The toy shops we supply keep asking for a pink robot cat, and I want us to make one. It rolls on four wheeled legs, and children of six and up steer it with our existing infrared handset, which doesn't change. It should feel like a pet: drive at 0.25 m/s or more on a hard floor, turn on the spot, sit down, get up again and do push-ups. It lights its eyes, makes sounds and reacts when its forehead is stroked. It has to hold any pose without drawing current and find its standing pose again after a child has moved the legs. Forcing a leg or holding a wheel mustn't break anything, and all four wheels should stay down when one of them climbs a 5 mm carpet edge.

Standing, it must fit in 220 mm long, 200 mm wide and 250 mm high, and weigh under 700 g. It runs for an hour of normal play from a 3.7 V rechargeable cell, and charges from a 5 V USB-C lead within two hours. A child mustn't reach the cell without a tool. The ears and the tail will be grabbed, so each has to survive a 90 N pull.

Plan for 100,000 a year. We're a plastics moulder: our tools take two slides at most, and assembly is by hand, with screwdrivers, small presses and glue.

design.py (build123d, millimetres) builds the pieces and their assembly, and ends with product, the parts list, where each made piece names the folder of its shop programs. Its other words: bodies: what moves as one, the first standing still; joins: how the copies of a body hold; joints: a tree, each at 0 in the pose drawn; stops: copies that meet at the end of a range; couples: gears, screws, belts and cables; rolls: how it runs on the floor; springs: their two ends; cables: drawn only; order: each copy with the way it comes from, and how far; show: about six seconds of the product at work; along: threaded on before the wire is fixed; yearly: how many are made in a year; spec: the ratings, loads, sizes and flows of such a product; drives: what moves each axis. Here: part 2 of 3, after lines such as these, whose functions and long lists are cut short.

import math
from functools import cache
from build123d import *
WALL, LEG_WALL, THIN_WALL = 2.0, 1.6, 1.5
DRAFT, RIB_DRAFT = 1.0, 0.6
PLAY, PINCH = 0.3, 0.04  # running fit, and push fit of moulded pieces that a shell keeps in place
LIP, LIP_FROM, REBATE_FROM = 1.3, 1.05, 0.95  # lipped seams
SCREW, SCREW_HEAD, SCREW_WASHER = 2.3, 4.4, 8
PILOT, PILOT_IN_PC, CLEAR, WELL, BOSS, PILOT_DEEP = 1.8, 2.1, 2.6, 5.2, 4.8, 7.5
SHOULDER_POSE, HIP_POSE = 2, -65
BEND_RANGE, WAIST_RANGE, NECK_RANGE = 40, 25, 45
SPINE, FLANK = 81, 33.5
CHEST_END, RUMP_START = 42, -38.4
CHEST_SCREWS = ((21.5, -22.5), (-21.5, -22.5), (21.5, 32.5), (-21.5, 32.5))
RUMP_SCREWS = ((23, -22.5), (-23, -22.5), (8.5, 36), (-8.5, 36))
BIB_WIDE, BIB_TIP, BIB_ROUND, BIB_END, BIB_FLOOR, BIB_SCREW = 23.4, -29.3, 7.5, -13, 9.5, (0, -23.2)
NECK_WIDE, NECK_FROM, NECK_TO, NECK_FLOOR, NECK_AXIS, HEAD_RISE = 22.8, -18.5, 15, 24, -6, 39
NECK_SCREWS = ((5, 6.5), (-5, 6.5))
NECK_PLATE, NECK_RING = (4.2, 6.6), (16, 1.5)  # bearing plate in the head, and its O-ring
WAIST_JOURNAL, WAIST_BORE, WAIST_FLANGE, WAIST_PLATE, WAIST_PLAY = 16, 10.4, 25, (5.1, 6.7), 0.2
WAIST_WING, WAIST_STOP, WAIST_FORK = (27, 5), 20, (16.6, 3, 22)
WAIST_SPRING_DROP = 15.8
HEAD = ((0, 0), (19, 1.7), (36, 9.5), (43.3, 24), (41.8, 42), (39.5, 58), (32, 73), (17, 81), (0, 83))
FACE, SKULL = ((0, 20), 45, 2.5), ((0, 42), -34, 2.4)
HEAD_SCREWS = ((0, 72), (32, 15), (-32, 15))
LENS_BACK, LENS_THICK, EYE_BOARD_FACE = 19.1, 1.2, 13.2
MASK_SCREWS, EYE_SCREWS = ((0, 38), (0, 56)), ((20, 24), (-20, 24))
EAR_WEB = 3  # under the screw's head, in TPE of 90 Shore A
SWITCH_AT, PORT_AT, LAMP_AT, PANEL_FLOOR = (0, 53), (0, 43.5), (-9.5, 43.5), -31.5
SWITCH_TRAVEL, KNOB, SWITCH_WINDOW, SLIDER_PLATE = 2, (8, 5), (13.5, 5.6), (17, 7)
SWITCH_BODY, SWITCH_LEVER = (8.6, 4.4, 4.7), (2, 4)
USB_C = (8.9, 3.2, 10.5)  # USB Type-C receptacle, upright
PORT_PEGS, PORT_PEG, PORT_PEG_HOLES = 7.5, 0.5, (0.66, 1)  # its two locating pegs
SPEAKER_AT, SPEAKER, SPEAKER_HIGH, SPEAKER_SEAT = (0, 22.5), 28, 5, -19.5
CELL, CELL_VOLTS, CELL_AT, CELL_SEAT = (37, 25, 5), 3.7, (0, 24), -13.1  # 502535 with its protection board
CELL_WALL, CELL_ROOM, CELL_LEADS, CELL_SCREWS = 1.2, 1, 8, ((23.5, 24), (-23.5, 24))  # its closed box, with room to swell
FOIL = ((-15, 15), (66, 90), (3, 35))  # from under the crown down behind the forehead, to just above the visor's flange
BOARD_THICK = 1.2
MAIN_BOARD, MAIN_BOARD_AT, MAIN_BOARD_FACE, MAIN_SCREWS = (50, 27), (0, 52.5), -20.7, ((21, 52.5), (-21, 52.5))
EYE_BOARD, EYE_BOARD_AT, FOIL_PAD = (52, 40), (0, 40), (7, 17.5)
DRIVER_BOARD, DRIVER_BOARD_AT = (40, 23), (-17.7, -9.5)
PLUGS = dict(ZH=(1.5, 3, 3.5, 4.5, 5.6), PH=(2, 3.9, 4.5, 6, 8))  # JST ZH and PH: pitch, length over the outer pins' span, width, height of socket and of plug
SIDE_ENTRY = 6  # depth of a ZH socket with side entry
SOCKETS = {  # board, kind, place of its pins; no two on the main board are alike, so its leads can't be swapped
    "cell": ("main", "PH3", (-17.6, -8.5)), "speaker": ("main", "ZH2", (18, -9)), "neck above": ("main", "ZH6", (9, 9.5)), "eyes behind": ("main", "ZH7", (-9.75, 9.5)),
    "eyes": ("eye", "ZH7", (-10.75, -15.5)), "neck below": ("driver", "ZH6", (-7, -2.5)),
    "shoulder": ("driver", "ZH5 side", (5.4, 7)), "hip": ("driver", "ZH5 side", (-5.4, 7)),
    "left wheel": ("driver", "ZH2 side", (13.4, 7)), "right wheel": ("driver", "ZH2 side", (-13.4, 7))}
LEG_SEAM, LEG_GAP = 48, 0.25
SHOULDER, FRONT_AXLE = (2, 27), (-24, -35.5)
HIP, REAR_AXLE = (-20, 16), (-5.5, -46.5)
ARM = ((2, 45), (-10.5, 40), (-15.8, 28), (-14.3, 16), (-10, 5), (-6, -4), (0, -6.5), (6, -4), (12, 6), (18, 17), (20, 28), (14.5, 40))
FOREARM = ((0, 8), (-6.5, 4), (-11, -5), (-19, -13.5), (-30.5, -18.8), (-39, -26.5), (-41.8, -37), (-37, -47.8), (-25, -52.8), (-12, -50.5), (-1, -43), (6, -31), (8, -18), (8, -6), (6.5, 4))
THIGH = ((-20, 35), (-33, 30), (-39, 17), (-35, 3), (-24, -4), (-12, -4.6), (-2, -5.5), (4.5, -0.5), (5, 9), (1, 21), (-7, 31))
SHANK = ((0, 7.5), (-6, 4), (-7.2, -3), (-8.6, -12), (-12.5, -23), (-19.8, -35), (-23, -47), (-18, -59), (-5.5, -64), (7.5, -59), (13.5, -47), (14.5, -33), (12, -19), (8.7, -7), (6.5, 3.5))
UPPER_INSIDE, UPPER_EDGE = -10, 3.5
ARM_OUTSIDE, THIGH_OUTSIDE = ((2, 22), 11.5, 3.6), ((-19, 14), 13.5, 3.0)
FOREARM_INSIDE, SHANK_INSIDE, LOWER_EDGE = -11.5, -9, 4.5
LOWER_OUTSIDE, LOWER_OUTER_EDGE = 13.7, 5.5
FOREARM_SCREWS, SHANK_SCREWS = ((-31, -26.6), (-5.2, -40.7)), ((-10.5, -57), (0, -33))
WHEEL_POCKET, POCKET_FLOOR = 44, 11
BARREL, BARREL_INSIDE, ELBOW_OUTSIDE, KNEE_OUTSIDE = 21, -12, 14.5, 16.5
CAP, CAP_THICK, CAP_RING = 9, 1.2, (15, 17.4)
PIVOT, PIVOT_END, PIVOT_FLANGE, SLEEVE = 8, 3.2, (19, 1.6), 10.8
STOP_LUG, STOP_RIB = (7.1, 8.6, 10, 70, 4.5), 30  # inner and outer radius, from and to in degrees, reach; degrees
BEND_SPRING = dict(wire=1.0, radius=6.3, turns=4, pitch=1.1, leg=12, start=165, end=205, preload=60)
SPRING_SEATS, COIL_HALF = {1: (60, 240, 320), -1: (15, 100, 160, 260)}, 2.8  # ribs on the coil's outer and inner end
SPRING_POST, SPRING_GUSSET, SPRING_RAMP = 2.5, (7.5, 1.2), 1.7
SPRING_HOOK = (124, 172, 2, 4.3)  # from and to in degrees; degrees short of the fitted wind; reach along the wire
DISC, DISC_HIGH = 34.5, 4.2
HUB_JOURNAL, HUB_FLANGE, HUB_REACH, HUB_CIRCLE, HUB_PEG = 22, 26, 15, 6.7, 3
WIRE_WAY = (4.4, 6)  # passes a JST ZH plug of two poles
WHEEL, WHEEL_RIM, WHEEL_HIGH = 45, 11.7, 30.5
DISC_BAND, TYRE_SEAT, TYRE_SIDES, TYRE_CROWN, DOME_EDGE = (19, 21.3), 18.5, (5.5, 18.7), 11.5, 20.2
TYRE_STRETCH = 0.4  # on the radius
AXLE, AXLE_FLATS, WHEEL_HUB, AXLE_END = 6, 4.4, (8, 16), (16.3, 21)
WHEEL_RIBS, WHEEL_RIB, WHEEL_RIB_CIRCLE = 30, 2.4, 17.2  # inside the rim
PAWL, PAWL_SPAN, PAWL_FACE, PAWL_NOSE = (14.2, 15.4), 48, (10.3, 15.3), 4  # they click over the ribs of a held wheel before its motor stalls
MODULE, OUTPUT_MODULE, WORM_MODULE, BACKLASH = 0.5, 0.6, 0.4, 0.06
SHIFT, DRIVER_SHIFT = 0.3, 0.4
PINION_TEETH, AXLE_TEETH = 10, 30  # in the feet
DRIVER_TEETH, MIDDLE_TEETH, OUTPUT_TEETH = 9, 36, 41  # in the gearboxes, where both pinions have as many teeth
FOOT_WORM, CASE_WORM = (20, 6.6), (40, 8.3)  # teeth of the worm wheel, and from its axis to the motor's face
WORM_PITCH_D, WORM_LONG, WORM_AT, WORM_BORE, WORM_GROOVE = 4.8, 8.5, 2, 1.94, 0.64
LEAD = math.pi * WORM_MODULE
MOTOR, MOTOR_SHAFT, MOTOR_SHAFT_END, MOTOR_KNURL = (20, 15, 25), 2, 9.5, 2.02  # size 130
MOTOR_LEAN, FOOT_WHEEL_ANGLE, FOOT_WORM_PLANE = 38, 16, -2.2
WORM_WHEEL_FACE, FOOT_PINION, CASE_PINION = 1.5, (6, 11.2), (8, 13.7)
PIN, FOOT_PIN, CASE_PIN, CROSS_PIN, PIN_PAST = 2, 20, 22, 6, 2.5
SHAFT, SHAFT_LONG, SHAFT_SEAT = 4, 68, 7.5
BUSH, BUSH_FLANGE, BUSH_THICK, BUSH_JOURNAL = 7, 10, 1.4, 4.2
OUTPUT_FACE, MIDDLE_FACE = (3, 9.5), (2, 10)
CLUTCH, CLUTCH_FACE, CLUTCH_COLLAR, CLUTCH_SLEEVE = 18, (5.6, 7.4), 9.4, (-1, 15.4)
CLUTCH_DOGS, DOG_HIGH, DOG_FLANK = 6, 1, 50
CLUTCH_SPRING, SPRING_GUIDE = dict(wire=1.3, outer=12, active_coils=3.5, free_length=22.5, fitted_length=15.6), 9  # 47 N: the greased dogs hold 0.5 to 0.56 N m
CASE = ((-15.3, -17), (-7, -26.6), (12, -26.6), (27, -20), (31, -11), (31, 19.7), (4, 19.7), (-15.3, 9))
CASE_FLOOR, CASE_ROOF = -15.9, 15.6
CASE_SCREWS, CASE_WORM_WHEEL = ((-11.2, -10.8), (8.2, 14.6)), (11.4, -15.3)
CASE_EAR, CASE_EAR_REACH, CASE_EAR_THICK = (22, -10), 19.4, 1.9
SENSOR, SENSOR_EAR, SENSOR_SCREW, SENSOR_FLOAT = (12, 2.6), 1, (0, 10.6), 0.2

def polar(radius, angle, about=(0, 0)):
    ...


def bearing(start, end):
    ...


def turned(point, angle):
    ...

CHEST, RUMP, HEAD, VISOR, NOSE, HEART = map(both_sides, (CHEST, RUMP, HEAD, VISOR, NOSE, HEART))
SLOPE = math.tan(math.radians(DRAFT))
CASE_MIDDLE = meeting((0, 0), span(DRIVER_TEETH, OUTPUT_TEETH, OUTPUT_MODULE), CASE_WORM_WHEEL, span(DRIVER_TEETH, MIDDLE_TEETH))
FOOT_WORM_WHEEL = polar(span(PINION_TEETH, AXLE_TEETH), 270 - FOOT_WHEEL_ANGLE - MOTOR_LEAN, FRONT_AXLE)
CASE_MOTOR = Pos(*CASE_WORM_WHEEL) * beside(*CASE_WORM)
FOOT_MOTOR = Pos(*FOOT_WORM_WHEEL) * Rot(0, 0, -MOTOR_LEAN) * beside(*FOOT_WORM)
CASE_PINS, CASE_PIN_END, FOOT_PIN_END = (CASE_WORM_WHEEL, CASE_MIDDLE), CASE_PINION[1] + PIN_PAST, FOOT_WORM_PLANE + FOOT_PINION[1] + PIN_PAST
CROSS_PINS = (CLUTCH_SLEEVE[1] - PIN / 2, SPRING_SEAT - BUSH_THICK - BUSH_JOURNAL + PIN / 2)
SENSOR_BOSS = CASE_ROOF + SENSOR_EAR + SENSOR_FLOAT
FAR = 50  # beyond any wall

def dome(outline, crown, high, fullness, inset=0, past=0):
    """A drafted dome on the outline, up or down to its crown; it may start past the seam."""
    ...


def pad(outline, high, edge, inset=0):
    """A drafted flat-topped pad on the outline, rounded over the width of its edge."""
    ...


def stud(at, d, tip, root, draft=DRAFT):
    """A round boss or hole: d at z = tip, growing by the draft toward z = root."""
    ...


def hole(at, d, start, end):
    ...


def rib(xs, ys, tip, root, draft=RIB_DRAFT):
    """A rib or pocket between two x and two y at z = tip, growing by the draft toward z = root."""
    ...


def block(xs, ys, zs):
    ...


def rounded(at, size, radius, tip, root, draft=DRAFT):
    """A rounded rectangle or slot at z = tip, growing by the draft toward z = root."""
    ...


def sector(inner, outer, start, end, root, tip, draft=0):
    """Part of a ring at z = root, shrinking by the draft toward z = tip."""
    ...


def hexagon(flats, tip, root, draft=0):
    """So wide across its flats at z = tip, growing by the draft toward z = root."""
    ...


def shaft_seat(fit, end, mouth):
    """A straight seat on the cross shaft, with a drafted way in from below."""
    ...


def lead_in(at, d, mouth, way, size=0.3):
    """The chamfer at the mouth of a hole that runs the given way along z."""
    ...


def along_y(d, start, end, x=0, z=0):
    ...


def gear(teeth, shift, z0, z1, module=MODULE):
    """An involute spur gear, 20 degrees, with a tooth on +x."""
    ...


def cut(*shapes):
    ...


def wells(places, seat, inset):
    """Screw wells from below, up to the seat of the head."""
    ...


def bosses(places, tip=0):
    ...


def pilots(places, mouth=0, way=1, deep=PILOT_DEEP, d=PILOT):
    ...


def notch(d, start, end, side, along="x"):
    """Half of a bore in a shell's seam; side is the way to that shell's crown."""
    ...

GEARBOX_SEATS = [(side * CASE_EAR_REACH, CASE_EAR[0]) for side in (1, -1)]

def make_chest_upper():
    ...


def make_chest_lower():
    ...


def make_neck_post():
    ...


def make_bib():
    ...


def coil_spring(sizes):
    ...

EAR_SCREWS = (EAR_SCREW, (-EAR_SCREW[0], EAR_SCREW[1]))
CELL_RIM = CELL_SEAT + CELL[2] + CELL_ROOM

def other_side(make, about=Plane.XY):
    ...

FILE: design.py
# ---------------------------------------------------------------- legs
LEGS = dict(front=(ARM, ARM_OUTSIDE, ELBOW_OUTSIDE, SHOULDER, FOREARM, FOREARM_INSIDE, FRONT_AXLE, FOREARM_SCREWS),
            rear=(THIGH, THIGH_OUTSIDE, KNEE_OUTSIDE, HIP, SHANK, SHANK_INSIDE, REAR_AXLE, SHANK_SCREWS))


def hub_places(root):
    """Round the leg's root: two screws, the wire hole toward the elbow, and the peg."""
    toward = bearing(root, (0, 0))
    return [polar(HUB_CIRCLE, toward + turn, root) for turn in (90, -90)], polar(HUB_CIRCLE, toward, root), polar(HUB_CIRCLE, toward + 180, root)


def wire_way(z0, z1):
    return rounded((0, 0), WIRE_WAY, 1, z0, z1, 0)


def barrel(high, inset, sink=0):
    """Half of the joint's barrel, with a rounded end."""
    end = math.copysign(abs(high) - inset - sink, high)
    body = stud((0, 0), BARREL - 2 * inset - 2 * SLOPE * abs(end), end, 0)
    return body.fillet(max(1.2 - inset, 0.4), body.edges().sort_by(Axis.Z, reverse=high < 0)[-1:])


def barrel_room(side, inset):
    return stud((0, 0), BARREL + 2 * PLAY + 2 * inset, -side, side * 20)


def spring_post(end):
    """Where the torsion spring's leg bears."""
    spring = BEND_SPRING
    return polar(spring["leg"] - 2, spring[end] + (90 if end == "end" else -90), polar(spring["radius"] + (spring["wire"] + SPRING_POST) / 2, spring[end]))


def upper_post():
    """A gusset backs it; as the joint closes, the ramp at its tip winds the spring's leg off the hook."""
    (long, thick), face, tip = SPRING_GUSSET, -SPRING_POST / 2, 0.1
    ramp = Pos(face, 0, tip + SPRING_RAMP) * Rot(0, 45, 0) * block((-5, 5), (-5, 5), (-5, 0))
    post = stud((0, 0), SPRING_POST, tip, FAR, RIB_DRAFT) + rib((0, long), (-thick / 2, thick / 2), tip, FAR) - ramp
    return Pos(*spring_post("start")) * Rot(0, 0, BEND_SPRING["start"]) * post


def lower_post():
    """A rib ties it to the wall, right up to the spring's leg."""
    tie = Rot(0, 0, 10) * rib((0, 15), (-SPRING_GUSSET[1] / 2, SPRING_GUSSET[1] / 2), -COIL_HALF - 0.2, -FAR)
    return Pos(*spring_post("end")) * (stud((0, 0), SPRING_POST, -0.6, -FAR, RIB_DRAFT) + tie)


def spring_hook():
    """The wound spring's upper leg is parked on this ledge, behind the hook, until the joint is closed."""
    (start, end, short, reach), spring = SPRING_HOOK, BEND_SPRING
    ledge, face = COIL_HALF - spring["wire"], spring["radius"] + spring["wire"] / 2
    free = block((0, face), (-FAR, FAR), (ledge, FAR)) + block((0, FAR), (-FAR, -reach), (ledge, FAR))
    return sector(*STOP_LUG[:2], start, end, -0.5, COIL_HALF + 0.8, RIB_DRAFT) - Rot(0, 0, spring["start"] + short) * free


def spring_seats(side):
    """Radial ribs that bear the ends of the torsion spring's coil; they stop short where the lug passes."""
    start = SLEEVE / 2 + PLAY if side > 0 else SLEEVE / 2 - 1
    end = lambda angle: STOP_LUG[0] - 0.4 if side < 0 and angle < STOP_LUG[3] else BARREL / 2 - 1
    return [Rot(0, 0, angle) * rib((start, end(angle)), (-0.5, 0.5), side * COIL_HALF + LEG_GAP / 2, side * 20) for angle in SPRING_SEATS[side]]


@cache
def upper_outer_body(leg, inset=0):
    outline, shape, high = LEGS[leg][:3]
    return dome(outline, *shape, inset) + barrel(high, inset, CAP_THICK * inset / LEG_WALL * 0.8)


@cache
def upper_inner_body(leg, inset=0):
    return pad(LEGS[leg][0], UPPER_INSIDE, UPPER_EDGE, inset) - barrel_room(-1, inset)


@cache
def lower_inner_body(leg, inset=0):
    outline, inside, _, screws = LEGS[leg][4:]
    return pad(outline, inside, LOWER_EDGE, inset) + barrel(BARREL_INSIDE, inset) - wells(screws, -LEG_WALL, inset)


@cache
def lower_outer_body(leg, inset=0):
    outline, _, axle, _ = LEGS[leg][4:]
    return pad(outline, LOWER_OUTSIDE, LOWER_OUTER_EDGE, inset) - [barrel_room(1, inset), stud(axle, WHEEL_POCKET + 2 * inset, POCKET_FLOOR - inset, 20, 15)]


def registers(places):
    """Two half collars, back to back, that locate the other shell's bosses."""
    return [Pos(*at) * sector(BOSS / 2 + 0.1, BOSS / 2 + 1.1, bearing(at, other) - 75, bearing(at, other) + 75, -0.5, 1.2) for at, other in zip(places, places[::-1])]


def upper_outer(leg):
    high, root = LEGS[leg][2:4]
    screws, (inner, outer, start, end, reach) = hub_places(root)[0], STOP_LUG
    with BuildPart() as room:
        add(upper_outer_body(leg, LEG_WALL))
        cut(*bosses(screws), *bosses([(0, 0)], PIVOT_END - 1.5), upper_post(), *spring_seats(1))
        cut(*(Rot(0, 0, angle) * rib((0, BARREL / 2 - 1), (-0.5, 0.5), PIVOT_END + 0.05, 20) for angle in SPRING_SEATS[1]))  # gussets of the pivot's boss
        cut(sector(inner - 0.25, BARREL / 2 - 1, start - 12, end + 3, high, 0, RIB_DRAFT))
    with BuildPart() as shell:
        add(upper_outer_body(leg))
        cut(room.part)
        add(sector(inner, outer, start, end, 0, -reach, RIB_DRAFT))
        cut(hole((0, 0), CAP + 0.1, high - CAP_THICK, high + 1), hole((0, 0), CAP_RING[1], high - 0.5, high + 1) - hole((0, 0), CAP_RING[0], 0, FAR))
        cut(*pilots(screws, deep=8), *pilots([(0, 0)], PIVOT_END - 1.5, deep=high))
    return shell.part


def upper_inner(leg):
    screws, wire, peg = hub_places(LEGS[leg][3])
    with BuildPart() as room:
        add(upper_inner_body(leg, LEG_WALL))
        cut(*(stud(at, BOSS + 2.4, 0, -FAR, RIB_DRAFT) for at in screws))
    with BuildPart() as shell:
        add(upper_inner_body(leg))
        cut(room.part)
        add([*registers(screws), hole(peg, HUB_PEG, UPPER_INSIDE - 2.8, UPPER_INSIDE + 0.5)])
        cut(Pos(*wire) * Rot(0, 0, bearing(wire, (0, 0))) * wire_way(UPPER_INSIDE - 1, UPPER_INSIDE + LEG_WALL + 1), *(stud(at, CLEAR, UPPER_INSIDE - 1, 1, RIB_DRAFT) for at in screws))
    return shell.part


def motor_section(extra, y0, y1):
    """The can of a 130 motor in its frame."""
    return along_y(MOTOR[0] + 2 * extra, y0, y1) & block((-FAR, FAR), (y0, y1), (-MOTOR[1] / 2 - extra, MOTOR[1] / 2 + extra))


def motor_cradle(side, plane, tip, stations):
    """Ribs across the can that take it from one side, in the motor's frame; its axis lies at z = plane."""
    seat = Pos(0, 0, plane) * (motor_section(0.05, -1, MOTOR[2] + 1) + rib((-MOTOR[0] / 2 - 0.05, MOTOR[0] / 2 + 0.05), (-1, MOTOR[2] + 1), 0, -side * 20, 2))
    return [rib((-MOTOR[0] / 2 - 1.6, MOTOR[0] / 2 + 1.6), (y - 0.6, y + 0.6), tip, side * FAR) - seat for y in stations]


def lower_inner(leg):
    (axle, screws), (inner, _, first, last, _) = LEGS[leg][6:], STOP_LUG
    with BuildPart() as room:
        add(lower_inner_body(leg, LEG_WALL))
        cut(stud((0, 0), SLEEVE, 0, -FAR, RIB_DRAFT), lower_post(), *spring_seats(-1))
        cut(*(sector(inner - 0.1, BARREL / 2 - 1, start, start + STOP_RIB, BARREL_INSIDE, -0.2, RIB_DRAFT) for start in (last - 0.8, first + 0.8 - BEND_RANGE - STOP_RIB)))
        cut(sector(inner - 0.15, BARREL / 2 - 1, SPRING_HOOK[0] - 1, SPRING_HOOK[1] + 1, BARREL_INSIDE, -0.2, RIB_DRAFT))
        cut(Pos(*screws[0]) * Rot(0, 0, bearing(axle, screws[0])) * rib((3, 8), (-2.4, 2.4), -0.2, -FAR))  # ties the well to the wall
        if leg == "front":
            cut(stud(FOOT_WORM_WHEEL, BOSS, FOOT_WORM_PLANE - WORM_WHEEL_FACE - 0.2, -FAR, RIB_DRAFT))
            with Locations(FOOT_MOTOR):
                cut(*motor_cradle(-1, FOOT_WORM_PLANE, -0.3, (3, 20)))
                cut(rib((4.5, 9), (-1.4, -0.1), -0.3, -FAR), *(rib((x, x + 2.2), (MOTOR[2] + 0.15, MOTOR[2] + 1.4), -3, -FAR) for x in (-7.7, 5.5)))
    with BuildPart() as shell:
        add(lower_inner_body(leg))
        cut(room.part)
        add([*registers(screws), stud((0, 0), SLEEVE - 0.1, PIVOT_END - 0.4, 0, RIB_DRAFT), spring_hook()])
        cut(stud((0, 0), PIVOT + 0.2, PIVOT_END, BARREL_INSIDE - 1, RIB_DRAFT), lead_in((0, 0), PIVOT + 0.45, BARREL_INSIDE, 1), *(hole(at, CLEAR, -LEG_WALL - 1, 1) for at in screws))
        if leg == "front":
            cut(hole(FOOT_WORM_WHEEL, PIN, FOOT_PIN_END - FOOT_PIN, 0))
    return shell.part


AXLE_BOSS = WHEEL_RIM + WHEEL_HUB[0] - PLAY
AXLE_GEAR_FACE = (FOOT_WORM_PLANE + MOTOR[1] / 2 + 0.7, POCKET_FLOOR - LEG_WALL - 0.2)


def stub_hollow(extra=0):
    return stud(REAR_AXLE, AXLE + 3.4 - 2 * LEG_WALL + extra, AXLE_BOSS - LEG_WALL + extra / 2, POCKET_FLOOR - LEG_WALL - 1)


def lower_outer(leg):
    axle, screws = LEGS[leg][6:]
    with BuildPart() as room:
        add(lower_outer_body(leg, LEG_WALL))
        cut(*bosses(screws))
        if leg == "front":
            with Locations(FOOT_MOTOR):
                cut(*(rib((-6, 6), (y - 0.6, y + 0.6), FOOT_WORM_PLANE + MOTOR[1] / 2 + 0.05, FAR) for y in (13, 21)))
    with BuildPart() as shell:
        add(lower_outer_body(leg))
        cut(room.part)
        add(stud(axle, AXLE + 3.4, AXLE_BOSS, POCKET_FLOOR - 0.5))
        if leg == "front":
            pin_end = FOOT_PIN_END + 0.1
            add(stud(FOOT_WORM_WHEEL, BOSS, pin_end + 1.2, POCKET_FLOOR - 0.5))
            cut(stud(axle, AXLE + 0.2, AXLE_BOSS + 0.1, 5, RIB_DRAFT), lead_in(axle, AXLE + 0.4, POCKET_FLOOR - LEG_WALL, 1), hole(FOOT_WORM_WHEEL, PIN + 0.05, 5, pin_end))
        else:
            stub_end = WHEEL_RIM + WHEEL_HUB[1] + PLAY
            add(stud(axle, AXLE - 0.15, stub_end, AXLE_BOSS, RIB_DRAFT))
            chamfer(edges().sort_by(Axis.Z)[-1], 0.3)
            cut(stub_hollow(), *pilots([axle], stub_end, -1, 12))
        cut(*pilots(screws, deep=7.5))
    return shell.part


@cache
def make_left_arm_outer():
    return upper_outer("front")


def make_right_arm_outer():
    return other_side(make_left_arm_outer)


@cache
def make_left_arm_inner():
    return upper_inner("front")


def make_right_arm_inner():
    return other_side(make_left_arm_inner)


@cache
def make_left_forearm_inner():
    return lower_inner("front")


def make_right_forearm_inner():
    return other_side(make_left_forearm_inner)


@cache
def make_left_forearm_outer():
    return lower_outer("front")


def make_right_forearm_outer():
    return other_side(make_left_forearm_outer)


@cache
def make_left_thigh_outer():
    return upper_outer("rear")


def make_right_thigh_outer():
    return other_side(make_left_thigh_outer)


@cache
def make_left_thigh_inner():
    return upper_inner("rear")


def make_right_thigh_inner():
    return other_side(make_left_thigh_inner)


@cache
def make_left_shank_inner():
    return lower_inner("rear")


def make_right_shank_inner():
    return other_side(make_left_shank_inner)


@cache
def make_left_shank_outer():
    return lower_outer("rear")


def make_right_shank_outer():
    return other_side(make_left_shank_outer)


def make_pivot_pin():
    face = BARREL_INSIDE - LEG_GAP - 0.2
    back = face - PIVOT_FLANGE[1]
    with BuildPart() as pin:
        add([hole((0, 0), PIVOT_FLANGE[0], back, face), stud((0, 0), PIVOT, PIVOT_END, face, RIB_DRAFT)])
        chamfer(edges().sort_by(Axis.Z)[-1], 0.3)
        fillet(edges().sort_by(Axis.Z)[0], 0.7)
        cut(hole((0, 0), 14, back - 1, back + 0.4) - hole((0, 0), 12, back - 2, face))
        cut(stud((0, 0), WELL - 0.2, PIVOT_END - 3, back - 1, RIB_DRAFT), hole((0, 0), BOSS + 0.15, PIVOT_END - 1.5, FAR), hole((0, 0), CLEAR, -1, FAR))
    return pin.part


def make_joint_cap():
    with BuildPart() as cap:
        add(hole((0, 0), CAP, -CAP_THICK, 0.5))
        fillet(edges().sort_by(Axis.Z)[-1], 0.8)
        add(stud((0, 0), PILOT - 0.45, -CAP_THICK - 2, -CAP_THICK))
        chamfer(edges().sort_by(Axis.Z)[0], 0.2)
    return cap.part


def bend_spring_path():
    """From the tip in the upper leg, round the sleeve, to the tip in the lower leg."""
    spring = BEND_SPRING
    turns = spring["turns"] + (spring["end"] - spring["start"]) / 360
    high = turns * spring["pitch"]
    coil = Edge.make_helix(spring["pitch"], high, spring["radius"], (0, 0, -high / 2)).mirror(Plane.XY).rotate(Axis.Z, spring["start"])
    return coil @ 0 - (coil % 0) * spring["leg"], coil, coil @ 1 + (coil % 1) * spring["leg"]


@cache
def make_left_joint_spring():
    first, coil, last = bend_spring_path()
    wire, high = BEND_SPRING["wire"], (coil @ 0).Z
    with BuildPart() as spring:
        with BuildSketch(Plane.XZ):
            with Locations((BEND_SPRING["radius"], 0)):
                RectangleRounded(wire, 2 * high + wire, 0.45 * wire)
        revolve(axis=Axis.Z)
        add([Solid.make_cylinder(wire / 2 - 0.01, BEND_SPRING["leg"], Plane(tip, z_dir=root - tip)) for tip, root in ((first, coil @ 0), (last, coil @ 1))])
    return spring.part


def make_right_joint_spring():
    return other_side(make_left_joint_spring)


def root_holes():
    """Through disc and hub, with +x toward the elbow."""
    return [Pos(HUB_CIRCLE, 0) * wire_way(-3.5, 1), hole((-HUB_CIRCLE, 0), HUB_PEG + 0.1, -3.5, 1), *(hole((0, side * HUB_CIRCLE), CLEAR, -3.5, 1) for side in (1, -1))]


def make_leg_disc():
    reach = math.hypot(*HIP)
    with BuildPart() as disc:
        add(stud((0, 0), DISC, 0, -DISC_HIGH))
        fillet(edges().sort_by(Axis.Z)[-1], 0.6)
        cut(stud((reach, 0), BARREL + 1.4, -DISC_HIGH - 1, 1))  # clears the joint's barrel
        cut(stud((0, 0), DISC - 2 * THIN_WALL, -THIN_WALL, -DISC_HIGH - 1) - stud((reach, 0), BARREL + 1.4 + 2 * THIN_WALL, -DISC_HIGH - 2, 1))
        cut(*root_holes())
    return disc.part


HUB_FLANGE_AT = FLANK - WALL - 0.5 - LEG_SEAM - UPPER_INSIDE


def make_leg_hub():
    with BuildPart() as hub:
        add([hole((0, 0), HUB_JOURNAL, -THIN_WALL, HUB_FLANGE_AT), hole((0, 0), HUB_FLANGE, HUB_FLANGE_AT, HUB_FLANGE_AT - THIN_WALL)])
        chamfer(edges().sort_by(Axis.Z)[-1], 0.3)
        cut(stud((0, 0), HUB_JOURNAL - 2 * THIN_WALL, -2 * THIN_WALL, -FAR))
        add(stud((0, 0), 7.6, -HUB_REACH, -2 * THIN_WALL))
        cut(*shaft_seat(-PINCH, -2 * THIN_WALL - 0.5, -HUB_REACH), *root_holes())
    return hub.part


# ---------------------------------------------------------------- wheels
def make_wheel_disc():
    (low, high), (start, end), (web, hub) = DISC_BAND, TYRE_SIDES, WHEEL_HUB
    inside = TYRE_SEAT - THIN_WALL
    with BuildPart() as disc:
        with BuildSketch(Plane.XZ):
            with BuildLine():
                RadiusArc((low, 0), (high, start), -WHEEL / 2)
                Polyline((high, start), (TYRE_SEAT, start), (TYRE_SEAT - 0.12, end - 0.4), (TYRE_SEAT - 0.4, end), (inside + 0.3, end), (inside, end - 0.3), (inside, end - 3),
                         (inside - 0.1, web + THIN_WALL), (AXLE / 2 + 1.8, web + THIN_WALL), (AXLE / 2 + 1.7, hub), (AXLE / 2 + 0.05, hub), (AXLE / 2 + 0.13, web + 0.3),
                         (AXLE / 2 + 0.4, web), (inside, web), (low - THIN_WALL + 0.3, 0), (low, 0))
            make_face()
        revolve(axis=Axis.Z)
        with PolarLocations(0, WHEEL_RIBS, 180 / WHEEL_RIBS):
            add(stud((WHEEL_RIB_CIRCLE, 0), WHEEL_RIB, PAWL_FACE[1] + 0.2, web + 1, RIB_DRAFT) & hole((0, 0), 2 * TYRE_SEAT - THIN_WALL, 0, FAR))
    return disc.part


def make_tyre():
    start, end = TYRE_SIDES
    with BuildPart() as tyre:
        with BuildSketch(Plane.XZ):
            with BuildLine():
                TangentArc((WHEEL / 2, TYRE_CROWN), (DISC_BAND[1] + 0.2, start), tangent=(0, -1))
                Polyline((DISC_BAND[1] + 0.2, start), (TYRE_SEAT - TYRE_STRETCH, start), (TYRE_SEAT - TYRE_STRETCH - 0.12, end), (DOME_EDGE + 0.3, end))
                TangentArc((WHEEL / 2, TYRE_CROWN), (DOME_EDGE + 0.3, end), tangent=(0, 1))
            make_face()
        revolve(axis=Axis.Z)
    return tyre.part


DOME_SKIRT, DOME_RISE = TYRE_SEAT - THIN_WALL - 0.05, WHEEL_HIGH - TYRE_SIDES[1] - 0.5
DOME_RADIUS = (DOME_EDGE**2 + DOME_RISE**2) / (2 * DOME_RISE)


def make_rear_dome():
    base, inside = TYRE_SIDES[1], DOME_SKIRT - THIN_WALL
    under = WHEEL_HIGH - DOME_RADIUS + math.sqrt((DOME_RADIUS - LEG_WALL) ** 2 - inside**2)
    with BuildPart() as cap:
        with BuildSketch(Plane.XZ):
            with BuildLine():
                TangentArc((0, WHEEL_HIGH), (DOME_EDGE, base + 0.5), tangent=(1, 0))
                Polyline((DOME_EDGE, base + 0.5), (DOME_EDGE, base), (DOME_SKIRT, base), (DOME_SKIRT, base - 2.5), (DOME_SKIRT - 0.3, base - 2.8),  # skirt
                         (inside + 0.12, base - 2.8), (inside, under))
                TangentArc((0, WHEEL_HIGH - LEG_WALL), (inside, under), tangent=(1, 0))
                Line((0, WHEEL_HIGH - LEG_WALL), (0, WHEEL_HIGH))
            make_face()
        revolve(axis=Axis.Z)
    return cap.part


def axle_flats(extra, z0, z1):
    return hole((0, 0), AXLE + extra, z0, z1) & block((-FAR, FAR), (-(AXLE_FLATS + extra) / 2, (AXLE_FLATS + extra) / 2), (z0, z1))


def make_front_dome():
    mouth = AXLE_END[1] + THIN_WALL + 0.2
    with BuildPart() as cap:
        add(make_rear_dome())
        add(stud((0, 0), WELL + 2.4, mouth, WHEEL_HIGH - 1.2))
        cut(stud((0, 0), WELL - 0.2, mouth - 0.1, FAR))
    return cap.part


def pawl_cup(extra=0):
    """The hollow that goes over the wheel disc's hub."""
    return stud((0, 0), AXLE + 4.2 + extra, AXLE_END[0] + extra / 2, 0)

def make_wheel_clutch():
    """Keyed on the axle; two of its four pawls lead and two trail, so that it slips alike both ways."""
    (inner, outer), (low, high), (start, end) = PAWL, PAWL_FACE, AXLE_END
    along, aside = polar(WHEEL_RIB_CIRCLE, 180 / WHEEL_RIBS)
    nose = along - math.sqrt(((WHEEL_RIB + PAWL_NOSE) / 2 + 0.07) ** 2 - aside**2)
    with BuildPart() as clutch:
        with PolarLocations(0, 2):
            add([sector(inner - 1, outer, -PAWL_SPAN, PAWL_SPAN, high, low, RIB_DRAFT), *(stud(polar(nose, side * PAWL_SPAN), PAWL_NOSE, low, high, RIB_DRAFT) for side in (1, -1))])
        cut(stud((0, 0), 2 * inner - 0.1, high + 0.1, low - 0.1, RIB_DRAFT))
        add([rib((-inner - 0.5, inner + 0.5), (-1, 1), low, high), stud((0, 0), AXLE + 7.2, low, high)])
        add([stud((0, 0), AXLE + 7.2, start + THIN_WALL, high), stud((0, 0), AXLE + 2.6, end + THIN_WALL, start + THIN_WALL)])
        cut(pawl_cup(), axle_flats(-0.1, 0, end), hole((0, 0), CLEAR, 0, FAR))
    return clutch.part


# ---------------------------------------------------------------- drives
def worm_with(groove_wide):
    outer, root, flank = WORM_PITCH_D / 2 + WORM_MODULE, WORM_PITCH_D / 2 - 1.25 * WORM_MODULE, math.tan(math.radians(20))
    half = lambda r: groove_wide / 2 + (r - WORM_PITCH_D / 2) * flank
    section = Face(Wire.make_polygon([(root, 0, -half(root)), (outer + 0.1, 0, -half(outer + 0.1)), (outer + 0.1, 0, half(outer + 0.1)), (root, 0, half(root))]))
    groove = Solid.sweep(section, Wire([Edge.make_helix(LEAD, LEAD, WORM_PITCH_D / 2)]), is_frenet=True)
    with BuildPart() as worm:
        add(hole((0, 0), 2 * outer, 0, WORM_LONG))
        chamfer(edges().filter_by(GeomType.CIRCLE), 0.4)
        for turn in range(-1, round(WORM_LONG / LEAD) + 1):
            add(Pos(0, 0, turn * LEAD) * groove, mode=Mode.SUBTRACT, clean=False)
        cut(hole((0, 0), WORM_BORE, 0, WORM_LONG), lead_in((0, 0), WORM_BORE, 0, 1))
    return worm.part


def make_worm():
    return worm_with(WORM_GROOVE)


def worm_wheel(teeth, pinion_teeth, shift, pinion):
    with BuildPart() as wheel:
        add([gear(teeth, 0, -WORM_WHEEL_FACE, WORM_WHEEL_FACE, WORM_MODULE), gear(pinion_teeth, shift, *pinion)])
        add(stud((0, 0), MODULE * (pinion_teeth + 2.2 + 2 * shift), pinion[0], WORM_WHEEL_FACE))
        cut(hole((0, 0), PIN + 0.12, -FAR, FAR))
    return wheel.part


def make_foot_worm_wheel():
    return worm_wheel(FOOT_WORM[0], PINION_TEETH, SHIFT, FOOT_PINION)


def make_gearbox_worm_wheel():
    return worm_wheel(CASE_WORM[0], DRIVER_TEETH, DRIVER_SHIFT, CASE_PINION)


def make_middle_gear():
    (start, step), end = MIDDLE_FACE, CASE_PINION[1]
    with BuildPart() as wheel:
        add([gear(DRIVER_TEETH, DRIVER_SHIFT, start, step, OUTPUT_MODULE), gear(MIDDLE_TEETH, -DRIVER_SHIFT, step, end)])
        cut(stud((0, 0), MODULE * MIDDLE_TEETH - 4.5, step + 1.8, end + 0.1) - stud((0, 0), 5, end + 0.1, step + 1.8), hole((0, 0), PIN + 0.12, -FAR, FAR))
    return wheel.part


def clutch_dogs(extra):
    """Radial teeth under the clutch plate."""
    crest, steep = CLUTCH_FACE[0] - DOG_HIGH, math.tan(math.radians(DOG_FLANK))
    base, top = CLUTCH_FACE[0] + 0.2, crest - 4 * extra
    section = Face(Wire.make_polygon([(5.5 - 5 * extra, side * (0.5 + extra + (z - crest) / steep), z) for side, z in ((-1, base), (1, base), (1, top), (-1, top))]))
    return [Solid.extrude(section, (CLUTCH / 2 - 6 + 10 * extra, 0, 0)).rotate(Axis.Z, 360 * k / CLUTCH_DOGS) for k in range(CLUTCH_DOGS)]


def make_output_gear():
    """It turns and slides on the clutch plate's sleeve, and the spring holds its notches on the dogs."""
    start, end = OUTPUT_FACE
    with BuildPart() as wheel:
        add([gear(OUTPUT_TEETH, -DRIVER_SHIFT, start, end, OUTPUT_MODULE), stud((0, 0), SPRING_GUIDE, CLUTCH_SLEEVE[0] + DOG_HIGH + 0.2, start)])
        cut(stud((0, 0), CLUTCH + 2 * PLAY, CLUTCH_FACE[0], end + 0.1), hole((0, 0), BUSH + 0.2, -FAR, FAR), *clutch_dogs(0.03))
    return wheel.part


def pin_slot(end):
    """Across a journal's end: the cross pin in it takes the clutch spring's push."""
    return Pos(0, 0, end - PIN / 2 + 0.05) * notch(PIN + 0.1, -BUSH, BUSH, -1, "y")


def make_clutch_plate():
    """Pressed on the hexagon, so that the legs have no play on it."""
    start, end = CLUTCH_SLEEVE
    with BuildPart() as plate:
        add([hole((0, 0), CLUTCH, *CLUTCH_FACE), hole((0, 0), BUSH_FLANGE, CLUTCH_FACE[1], CLUTCH_COLLAR), hole((0, 0), BUSH, start, end)])
        chamfer([edges().sort_by(Axis.Z)[k] for k in (0, -1)], 0.3)
        add(clutch_dogs(0))
        cut(*shaft_seat(-PINCH, CLUTCH_COLLAR + 1, start), hexagon(SHAFT + 0.16, CLUTCH_COLLAR + 1, end + 1, RIB_DRAFT), pin_slot(end))
    return plate.part


def make_shaft_bush():
    end = BUSH_THICK + BUSH_JOURNAL
    with BuildPart() as bush:
        add([hole((0, 0), BUSH, 0, end), hole((0, 0), CLUTCH_SPRING["outer"] + 0.4, 0, BUSH_THICK), stud((0, 0), SPRING_GUIDE - 0.4, -BUSH_THICK, 0, 8)])
        chamfer(edges().sort_by(Axis.Z)[-1], 0.3)
        cut(hexagon(SHAFT + 0.1, end + 0.1, -BUSH_THICK - 0.1, RIB_DRAFT), lead_in((0, 0), SHAFT + 0.2, -BUSH_THICK, 1), pin_slot(end))
    return bush.part


def make_clutch_spring():
    return coil_spring(CLUTCH_SPRING)


def make_cross_shaft():
    with BuildPart() as shaft:
        with BuildSketch():
            RegularPolygon(SHAFT / 2, 6, major_radius=False)
        extrude(amount=SHAFT_LONG / 2, both=True)
        cut(*(along_y(PIN, -SHAFT, SHAFT, z=z) for z in CROSS_PINS))
    return shaft.part


def axle_hollow(extra=0):
    return stud((0, 0), 2.8 + extra, AXLE_BOSS + 2 + extra / 2, 0, RIB_DRAFT)


def make_axle_gear():
    """Its two flats key the wheel clutch, so that no torque reaches the screw in its end."""
    start, end = (WHEEL_RIM + z for z in AXLE_END)
    with BuildPart() as axle:
        add([gear(AXLE_TEETH, -SHIFT, *AXLE_GEAR_FACE), stud((0, 0), AXLE - 0.2, start, AXLE_GEAR_FACE[1], RIB_DRAFT), axle_flats(-0.2, start, end)])
        cut(axle_hollow(), *pilots([(0, 0)], end, -1, 13))
    return axle.part


@cache
def case_body(high, inset=0):
    with BuildPart() as body:
        with BuildSketch():
            Polygon(*CASE, align=None)
            fillet(vertices().group_by(Axis.X)[-1].sort_by(Axis.Y)[-1], 2)  # tight round the motor
            fillet([corner for corner in vertices() if min(math.dist(tuple(corner)[:2], at) for at in CASE) < 0.01], 5)
            if inset:
                offset(amount=-inset)
        extrude(amount=math.copysign(abs(high) - inset, high), taper=DRAFT)
    return body.part


def case_ear(side):
    """A slotted foot that is screwed down in the torso."""
    x, y = CASE_EAR
    foot = rib((x - 3.6, x + 3.6), (y + 0.03, y + CASE_EAR_THICK - 0.03), side * (CASE_EAR_REACH + 2.6), side * (CASE_ROOF - 0.8), RIB_DRAFT)
    return foot - along_y(CLEAR, y - 1, y + 3, x, side * CASE_EAR_REACH) - rib((x - CLEAR / 2, x + CLEAR / 2), (y - 1, y + 3), side * CASE_EAR_REACH, side * FAR)


def motor_tail(extra=0):
    """The opening round the motor's rear boss and terminals."""
    return CASE_MOTOR * along_y(12.6 + extra, MOTOR[2] - 0.5, MOTOR[2] + 5)


def pin_cores(extra=0):
    return [stud(at, 2.2 + extra, CASE_PIN_END - CASE_PIN - 1.2 + extra / 2, -FAR) for at in CASE_PINS]


@cache
def gearbox_body(inset=0):
    return case_body(CASE_FLOOR, inset) - wells(CASE_SCREWS, -THIN_WALL, inset)


def make_gearbox_case():
    with BuildPart() as room:
        add(gearbox_body(THIN_WALL))
        cut(stud(CASE_WORM_WHEEL, BOSS, -WORM_WHEEL_FACE - 0.2, -FAR, RIB_DRAFT), stud(CASE_MIDDLE, BOSS, 0, -FAR, RIB_DRAFT))
        for at, angle, long in ((CASE_MIDDLE, bearing(CASE_MIDDLE, CASE_WORM_WHEEL), math.dist(*CASE_PINS)), *((at, 270, FAR) for at in CASE_PINS)):  # ribs of the pins' bosses
            cut(Pos(*at) * Rot(0, 0, angle) * rib((0, long), (-0.6, 0.6), -WORM_WHEEL_FACE - 0.8, CASE_FLOOR))
        with Locations(CASE_MOTOR * Rot(0, 90, 0)):
            seat = add(motor_section(0.05, -1, FAR), mode=Mode.PRIVATE)
        with Locations(CASE_MOTOR):
            cut(rib((3.5, FAR), (-1.4, -0.15), -0.2, -FAR))
        cut(*(CASE_MOTOR * rib((-9.3, FAR), (y - 0.6, y + 0.6), -0.2, -FAR) - seat for y in (4, 14)))
    with BuildPart() as case:
        add(gearbox_body())
        cut(room.part)
        add([case_ear(-1), stud((0, 0), BUSH_FLANGE, CASE_FLOOR - 2.4, CASE_FLOOR + 0.5), stud(CASE_MIDDLE, BOSS - 0.2, MIDDLE_FACE[0] - 0.2, 0), *registers(CASE_SCREWS)])
        cut(hole((0, 0), BUSH + 0.2, -FAR, 0), motor_tail(), *pin_cores(), *(hole(at, PIN, CASE_PIN_END - CASE_PIN, 3) for at in CASE_PINS), *(hole(at, CLEAR, -3, 1) for at in CASE_SCREWS))
    return case.part


def make_gearbox_cover():
    pin_end = CASE_PIN_END + 0.1
    with BuildPart() as room:
        add(case_body(CASE_ROOF, THIN_WALL))
        cut(*bosses(CASE_SCREWS), stud((0, 0), BUSH_FLANGE - 0.2, CLUTCH_COLLAR + PLAY, FAR, RIB_DRAFT))
        cut(Pos(*CASE_SCREWS[0]) * rib((-BOSS, 0), (-1.8, 1.8), 1.4, CASE_ROOF))  # ties the boss to the wall
        cut(*(hole(at, BOSS, CASE_PINION[1] + 0.2, FAR) for at in CASE_PINS))  # thrust pads
        with Locations(CASE_MOTOR * Rot(0, 90, 0)):
            seat = add(motor_section(0.05, -1, FAR), mode=Mode.PRIVATE)
        cut(*(CASE_MOTOR * rib((-6, FAR), (y - 0.6, y + 0.6), 5, FAR) - seat for y in (4, 14)))
    with BuildPart() as cover:
        add(case_body(CASE_ROOF))
        cut(room.part)
        add([case_ear(1), *(stud(at, BOSS, pin_end + 1.2, CASE_ROOF - 0.5) for at in CASE_PINS), stud(SENSOR_SCREW, BOSS, CASE_ROOF - 5.2, CASE_ROOF - 0.5)])
        add(hole(SENSOR_SCREW, BOSS, CASE_ROOF - 0.5, SENSOR_BOSS))
        cut(stud((0, 0), BUSH + 0.2, CLUTCH_COLLAR, FAR, RIB_DRAFT), motor_tail(), *(hole(at, PIN + 0.05, 5, pin_end) for at in CASE_PINS))
        cut(*pilots(CASE_SCREWS, deep=9), *pilots([SENSOR_SCREW], SENSOR_BOSS, -1, 7))
    return cover.part


# ---------------------------------------------------------------- boards, each about its middle, underside on z = 0
def board(size, holes=()):
    with BuildPart() as plate:
        with BuildSketch():
            RectangleRounded(*size, 2)
            for at in holes:
                with Locations(at):
                    Circle(CLEAR / 2, mode=Mode.SUBTRACT)
        extrude(amount=BOARD_THICK)
    return plate.part


def on_main_board(at):
    """Its parts face backward."""
    return MAIN_BOARD_AT[0] - at[0], at[1] - MAIN_BOARD_AT[1]


def on_eye_board(at):
    return at[0] - EYE_BOARD_AT[0], at[1] - EYE_BOARD_AT[1]


def make_main_board():
    with BuildPart() as plate:
        add(board(MAIN_BOARD, [on_main_board(at) for at in MAIN_SCREWS]))
        with BuildSketch(Pos(*on_main_board(PORT_AT))):
            for side, d in zip((-1, 1), PORT_PEG_HOLES):
                with Locations((side * PORT_PEGS / 2, 0)):
                    Circle(d / 2)
        extrude(amount=BOARD_THICK, mode=Mode.SUBTRACT)
    return plate.part


def make_eye_board():
    return board(EYE_BOARD, [on_eye_board(at) for at in EYE_SCREWS + MASK_SCREWS])


def make_driver_board():
    return board(DRIVER_BOARD)


# ---------------------------------------------------------------- bought parts
MOTOR_TAGS, SENSOR_TAGS = [(x, 0, -MOTOR[2] - 3.5) for x in (-3.5, 3.5)], [(x, -SENSOR[0] / 2 - 2.5, 1.35) for x in (-2.5, 0, 2.5)]


def make_screw(long, head=SCREW_HEAD):
    shank, tip = SCREW / 2, 0.8 * SCREW - long
    with BuildPart() as screw:
        with BuildSketch(Plane.XZ):
            Polygon((0, -long), (0.25, -long), (shank, tip), (shank, 0), (SCREW_HEAD / 2, 0), (SCREW_HEAD / 2, 1.1), (1.45, 1.9), (0, 1.9), align=None)
        revolve(axis=Axis.Z)
        add(hole((0, 0), head, 0, 0.6))
        cut(*(Rot(0, 0, turn) * block((-1.2, 1.2), (-0.25, 0.25), (0.8, 2)) for turn in (0, 90)))
    return screw.part


def make_pin(long):
    with BuildPart() as pin:
        add(hole((0, 0), PIN, 0, long))
        chamfer(edges().filter_by(GeomType.CIRCLE), 0.2)
    return pin.part


def make_motor():
    with BuildPart() as can:
        add(Rot(-90, 0, 0) * motor_section(0, 0, MOTOR[2]))
        add([hole((0, 0), 6, 0, 1.6), hole((0, 0), 10, -MOTOR[2], -MOTOR[2] - 2)])
        add([block((x - 0.6, x + 0.6), (y - 0.15, y + 0.15), (z, -MOTOR[2])) for x, y, z in MOTOR_TAGS])
        cut(hole((0, 0), MOTOR_SHAFT + 0.05, -MOTOR[2] - 1.2, 2))
    return can.part


def make_motor_rotor():
    with BuildPart() as rotor:
        add([hole((0, 0), MOTOR_SHAFT, -MOTOR[2] - 1, MOTOR_SHAFT_END), hole((0, 0), MOTOR_KNURL, WORM_AT, MOTOR_SHAFT_END - 0.5)])
    return rotor.part


def make_position_sensor():
    """It rides on the shaft; its forked ear floats under the screw's washer, and only keeps it from turning."""
    (wide, thick), (_, reach) = SENSOR, SENSOR_SCREW
    with BuildPart() as case:
        add([rounded((0, 0), (wide, wide), 1, 0, thick, 0), rounded((0, reach - 2), (BOSS + 3.2, 9), 1, 0, SENSOR_EAR, 0)])
        add([block((x - 0.4, x + 0.4), (y, 0), (z - 0.15, z + 0.15)) for x, y, z in SENSOR_TAGS])
        cut(hole((0, 0), BUSH + 0.1, -1, FAR), rounded((0, reach + 2), (BOSS + 0.05, BOSS + 5), FAR, -1, 2, 0))
    return case.part


def make_sensor_rotor():
    with BuildPart() as rotor:
        add(hole((0, 0), BUSH, 0.1, SENSOR[1]))
        cut(hexagon(SHAFT + 0.01, -1, FAR))
    return rotor.part


def make_neck_ring():
    with BuildPart() as ring:
        Torus(sum(NECK_RING) / 2, NECK_RING[1] / 2)
    return ring.part


def make_cell():
    with BuildPart() as cell:
        Box(*CELL, align=(Align.CENTER, Align.CENTER, Align.MIN))
        fillet(edges().filter_by(Axis.X), 0.8)
    return cell.part


def make_speaker():
    with BuildPart() as speaker:
        add([hole((0, 0), SPEAKER, 0, 2.4), stud((0, 0), 14, SPEAKER_HIGH, 2.4, 20)])
        cut(stud((0, 0), 10, 1.4, -0.01, 79))
    return speaker.part


def make_switch():
    long, wide, high = SWITCH_BODY
    with BuildPart() as switch:
        Box(long, wide, high, align=(Align.CENTER, Align.CENTER, Align.MIN))
        with Locations((0, 0, high)):
            Box(SWITCH_LEVER[0] + SWITCH_TRAVEL, SWITCH_LEVER[0] + 0.1, 4, mode=Mode.SUBTRACT)
    return switch.part


def make_switch_lever():
    with BuildPart() as lever:
        with Locations((0, 0, SWITCH_BODY[2] - 2)):
            Box(SWITCH_LEVER[0], SWITCH_LEVER[0], SWITCH_LEVER[1] + 2, align=(Align.CENTER, Align.CENTER, Align.MIN))
    return lever.part


def make_charge_port():
    wide, thick, high = USB_C
    with BuildPart() as port:
        add(rounded((0, 0), (wide, thick), FAR, 0, high, 0))
        cut(rounded((0, 0), (8.34, 2.56), FAR, high - 6.2, FAR, 0))  # USB Type-C mouth and tongue
        add(block((-3.35, 3.35), (-0.35, 0.35), (1, high - 1.5)))
        add([hole((side * PORT_PEGS / 2, 0), PORT_PEG, -0.7, 0) for side in (1, -1)])
    return port.part


def make_charge_lamp():
    with BuildPart() as lamp:
        add([hole((0, 0), 3.2, 0, USB_C[2] - 2), hole((0, 0), 2, 0, USB_C[2])])
        fillet(edges().sort_by(Axis.Z)[-1], 0.6)
    return lamp.part


def make_touch_foil():
    with BuildPart() as foil:
        add(dome(HEAD, *FACE, WALL + 0.02) & block(*FOIL))
        cut(dome(HEAD, *FACE, WALL + 0.14), hole(HEAD_SCREWS[0], BOSS + 2, 0, FAR))  # clears the upper screw's boss
    return foil.part


def plug_size(kind):
    """Half the length and width of the plug in a JST socket."""
    pitch, beyond, wide = PLUGS[kind[:2]][:3]
    return (pitch * (int(kind[2]) - 1) + beyond) / 2 - 0.5, wide / 2 - 0.5


def make_socket(kind):
    (long, wide), high = plug_size(kind), PLUGS[kind[:2]][3]
    with BuildPart() as socket:
        add(block((-long - 0.5, long + 0.5), (-wide - 0.5, wide + 0.5), (high - SIDE_ENTRY if "side" in kind else 0, high)))
        cut(block((-long, long), (-wide, wide), (1, FAR)), block((-0.4, 0.4), (0, FAR), (1.5, FAR)))
    return socket.part


def make_plug(kind):
    (long, wide), high = plug_size(kind), PLUGS[kind[:2]][4]
    with BuildPart() as plug:
        add([block((-long - PINCH / 2, long + PINCH / 2), (-wide, wide), (1, high)), block((-0.35, 0.35), (0, wide + 0.45), (1.6, high))])
    return plug.part


SIDEWAYS, FACING, FLIP = Location(Plane.YZ), Location(Plane.XZ), Rot(180, 0, 0)
POSES, ENDS = dict(front=SHOULDER_POSE, rear=HIP_POSE), ("front", "rear")
LIMBS = [(leg, side) for leg in ENDS for side in (1, -1)]


def reach(leg):
    """From the leg's shaft to its axle, as posed."""
    root, axle = LEGS[leg][3], LEGS[leg][6]
    return turned((axle[0] - root[0], axle[1] - root[1]), POSES[leg])


PITCH = bearing(reach("front"), (SPINE + reach("rear")[0], reach("rear")[1]))
CHEST_AT = Pos(0, 0, WHEEL / 2 - turned(reach("front"), -PITCH)[1]) * Rot(-PITCH, 0, 0)
RUMP_AT = CHEST_AT * Pos(0, SPINE, 0)
NECK_AT = CHEST_AT * Pos(0, NECK_AXIS, HEAD_RISE)
HEAD_AT = NECK_AT * FACING
JOURNAL_AT = CHEST_AT * Pos(0, CHEST_END, 0) * Rot(-90, 0, 0)
WAIST_SPRING_AT = JOURNAL_AT * Pos(-WAIST_FORK[0] / 2, WAIST_SPRING_DROP, sum(WAIST_PLATE) / 2) * Rot(0, 90, 0)
TORSO_AT = dict(front=CHEST_AT, rear=RUMP_AT)
GEARBOX_AT = {leg: TORSO_AT[leg] * SIDEWAYS for leg in ENDS}
HUB_TURN = {leg: bearing(LEGS[leg][3], (0, 0)) for leg in ENDS}
SHAFT_AT = {leg: GEARBOX_AT[leg] * Rot(0, 0, POSES[leg] + HUB_TURN[leg]) for leg in ENDS}
UPPER_AT = {(leg, side): GEARBOX_AT[leg] * Rot(0, 0, POSES[leg]) * Pos(-LEGS[leg][3][0], -LEGS[leg][3][1], side * LEG_SEAM) for leg, side in LIMBS}
LOWER_AT = {(leg, side): UPPER_AT[leg, side] * Pos(0, 0, -side * LEG_GAP) for leg, side in LIMBS}


def on_leg(frames, limb, at, z, turn=0):
    """A place in a leg, with z outward on either side."""
    return frames[limb] * Pos(*at, limb[1] * z) * Rot(0, 0, turn) * (FLIP if limb[1] < 0 else Pos())


HUB_AT = [on_leg(UPPER_AT, limb, LEGS[limb[0]][3], UPPER_INSIDE, HUB_TURN[limb[0]]) for limb in LIMBS]
WHEEL_AT = [on_leg(LOWER_AT, limb, LEGS[limb[0]][6], WHEEL_RIM) for limb in LIMBS]
MAIN_BOARD_PLACE = HEAD_AT * Pos(*MAIN_BOARD_AT, MAIN_BOARD_FACE + BOARD_THICK) * Rot(0, 180, 0)
EYE_BOARD_PLACE = HEAD_AT * Pos(*EYE_BOARD_AT, EYE_BOARD_FACE - BOARD_THICK)
DRIVER_BOARD_PLACE = CHEST_AT * Pos(0, DRIVER_BOARD_AT[0] + BOARD_THICK, DRIVER_BOARD_AT[1]) * FACING
SWITCH_PLACE, PORT_PLACE, LAMP_PLACE = (MAIN_BOARD_PLACE * Pos(*on_main_board(at), BOARD_THICK) for at in (SWITCH_AT, PORT_AT, LAMP_AT))
SLIDER_PLACE = SWITCH_PLACE * Pos(SWITCH_TRAVEL / 2, 0, 0)  # on


def meshed(turn, teeth, at, other_teeth, other_at):
    """The turn of a gear whose gap takes the tooth of the one that it meshes with."""
    line = bearing(at, other_at)
    return line + 180 + 180 / other_teeth - (turn - line) * teeth / other_teeth


def worm_turn(wheel_turn, teeth, mesh):
    """The worm's turn for that of its wheel in the motor's frame."""
    return 180 - 360 * (mesh - WORM_AT) / LEAD + teeth * wheel_turn


MIDDLE_TURN = {leg: meshed(POSES[leg] + HUB_TURN[leg], OUTPUT_TEETH, (0, 0), DRIVER_TEETH, CASE_MIDDLE) for leg in ENDS}
CASE_WHEEL_TURN = {leg: meshed(MIDDLE_TURN[leg], MIDDLE_TEETH, CASE_MIDDLE, DRIVER_TEETH, CASE_WORM_WHEEL) for leg in ENDS}
FOOT_WHEEL_TURN = meshed(0, AXLE_TEETH, FRONT_AXLE, PINION_TEETH, FOOT_WORM_WHEEL)
MIDDLE_AT = [GEARBOX_AT[leg] * Pos(*CASE_MIDDLE) * Rot(0, 0, MIDDLE_TURN[leg]) for leg in ENDS]
# The four drives: shoulders, hips, left wheel, right wheel
WORM_WHEEL_AT = [*(GEARBOX_AT[leg] * Pos(*CASE_WORM_WHEEL) * Rot(0, 0, CASE_WHEEL_TURN[leg]) for leg in ENDS),
                 *(on_leg(LOWER_AT, limb, FOOT_WORM_WHEEL, FOOT_WORM_PLANE, FOOT_WHEEL_TURN) for limb in LIMBS[:2])]
ROTOR_AT = [*(GEARBOX_AT[leg] * CASE_MOTOR * Rot(90, 0, 0) for leg in ENDS),
            *(LOWER_AT[limb] * Pos(0, 0, limb[1] * FOOT_WORM_PLANE) * FOOT_MOTOR * Rot(90, 0, 0) for limb in LIMBS[:2])]
MOTOR_AT = [place * Rot(0, 0, turn) for place, turn in zip(ROTOR_AT, (90, 90, 0, 0))]
WORM_TURNS = [*(worm_turn(CASE_WHEEL_TURN[leg], *CASE_WORM) for leg in ENDS), *2 * [worm_turn(FOOT_WHEEL_TURN + MOTOR_LEAN, *FOOT_WORM)]]
WORM_PLACES = [place * Pos(0, 0, WORM_AT) * Rot(0, 0, turn) for place, turn in zip(ROTOR_AT, WORM_TURNS)]
SENSOR_AT = [GEARBOX_AT[leg] * Pos(0, 0, CASE_ROOF) for leg in ENDS]
CROSS_PIN_AT = [SHAFT_AT[leg] * Pos(0, CROSS_PIN / 2, z) * FACING for leg in ENDS for z in CROSS_PINS]


def driven(frame, places, z, way=1):
    """Screws whose heads bear at z, driven the given way along the frame's z."""
    return [frame * Pos(*at, z) * (FLIP if way > 0 else Pos()) for at in places]


SCREWS = {  # 2.3 x 8, by what they close
    "chest": driven(CHEST_AT, CHEST_SCREWS, LIP - WALL), "rump": driven(RUMP_AT, RUMP_SCREWS, LIP - WALL),
    "collar": driven(CHEST_AT, NECK_SCREWS, NECK_FLOOR - WALL) + driven(CHEST_AT, [BIB_SCREW], BIB_FLOOR - WALL),
    "head": driven(HEAD_AT, HEAD_SCREWS, LIP - WALL), "ears": driven(HEAD_AT, EAR_SCREWS, -0.2 - EAR_WEB),
    "eye board": driven(HEAD_AT, EYE_SCREWS, EYE_BOARD_FACE - BOARD_THICK), "cell": driven(HEAD_AT, CELL_SCREWS, CELL_RIM + CELL_WALL, -1),
    **{(leg, "case"): driven(GEARBOX_AT[leg], CASE_SCREWS, -THIN_WALL) for leg in ENDS},
    **{(leg, "seat"): driven(TORSO_AT[leg], GEARBOX_SEATS, CASE_EAR[1] + CASE_EAR_THICK, -1) for leg in ENDS},
    **{(limb, "shells"): driven(LOWER_AT[limb], LEGS[limb[0]][7], -limb[1] * LEG_WALL, limb[1]) for limb in LIMBS},
    **{(limb, "pivot"): driven(UPPER_AT[limb], [(0, 0)], limb[1] * (PIVOT_END - 3), limb[1]) for limb in LIMBS},
    **{(limb, "wheel"): driven(place, [(0, 0)], AXLE_END[1] + THIN_WALL, -1) for limb, place in zip(LIMBS[:2], WHEEL_AT)}}
SHORT_SCREWS = driven(HEAD_AT, MAIN_SCREWS, MAIN_BOARD_FACE + BOARD_THICK, -1)
SENSOR_SCREWS = [GEARBOX_AT[leg] * Pos(*SENSOR_SCREW, SENSOR_BOSS) for leg in ENDS]
LONG_SCREWS = [*(place for hub in HUB_AT for place in driven(hub, [(0, HUB_CIRCLE), (0, -HUB_CIRCLE)], -2 * THIN_WALL)),
               *driven(HEAD_AT, MASK_SCREWS, EYE_BOARD_FACE - BOARD_THICK)]
AXLE_SCREWS = [place * Pos(0, 0, WHEEL_HUB[1] + PLAY) for place in WHEEL_AT[2:]]

# Sockets stand on the driver board's top, and on the underside of the boards in the head; those with side entry lie on the board and face the open chest
BOARD_PLACES = dict(main=MAIN_BOARD_PLACE * FLIP, eye=EYE_BOARD_PLACE * FLIP, driver=DRIVER_BOARD_PLACE * Pos(0, 0, BOARD_THICK))
LYING = Pos(0, 0, PLUGS["ZH"][2] / 2) * Rot(-90, 0, 180)
SOCKET_AT = {name: BOARD_PLACES[on] * Pos(x, y if on == "driver" else -y) * (LYING if "side" in kind else Pos()) for name, (on, kind, (x, y)) in SOCKETS.items()}


def kind_of(name, half):
    """Upright and side-entry sockets take the same plug."""
    return SOCKETS[name][1] if half == "Socket" else SOCKETS[name][1][:3]


def sockets(kind, half="Socket"):
    return [name for name in SOCKETS if kind_of(name, half) == kind]


if __name__ == "__main__":
    motor, motor_rotor, worm, middle_gear = make_motor(), make_motor_rotor(), make_worm(), make_middle_gear()
    gearbox_worm_wheel, foot_worm_wheel, wheel_clutch = make_gearbox_worm_wheel(), make_foot_worm_wheel(), make_wheel_clutch()
    gearbox_pin, foot_pin, cross_pin = make_pin(CASE_PIN), make_pin(FOOT_PIN), make_pin(CROSS_PIN)
    gearbox_case, gearbox_cover, cross_shaft, shaft_bush = make_gearbox_case(), make_gearbox_cover(), make_cross_shaft(), make_shaft_bush()
    output_gear, clutch_plate, clutch_spring = make_output_gear(), make_clutch_plate(), make_clutch_spring()
    position_sensor, sensor_rotor = make_position_sensor(), make_sensor_rotor()
    leg_hub, leg_disc, pivot_pin, joint_cap = make_leg_hub(), make_leg_disc(), make_pivot_pin(), make_joint_cap()
    left_joint_spring, right_joint_spring = make_left_joint_spring(), make_right_joint_spring()
    wheel_disc, tyre, front_dome, rear_dome, axle_gear = make_wheel_disc(), make_tyre(), make_front_dome(), make_rear_dome(), make_axle_gear()
    screw, short_screw, long_screw = make_screw(8), make_screw(6), make_screw(20)
    axle_screw, sensor_screw = make_screw(8, SCREW_WASHER), make_screw(6, SCREW_WASHER)
    side_socket_2, side_socket_5, socket_6, socket_7 = (make_socket(kind) for kind in ("ZH2 side", "ZH5 side", "ZH6", "ZH7"))
    plug_2, plug_5, plug_6, plug_7 = (make_plug(kind) for kind in ("ZH2", "ZH5", "ZH6", "ZH7"))
    assembly = Compound(children=[
        CHEST_AT * make_chest_lower(),  # Lower chest shell-1
        CHEST_AT * make_chest_upper(),  # Upper chest shell-1
        CHEST_AT * make_bib(),  # Bib-1
        NECK_AT * make_neck_post(),  # Neck post-1
        NECK_AT * Pos(0, 0, sum(NECK_PLATE) / 2) * make_neck_ring(),  # Neck ring-1
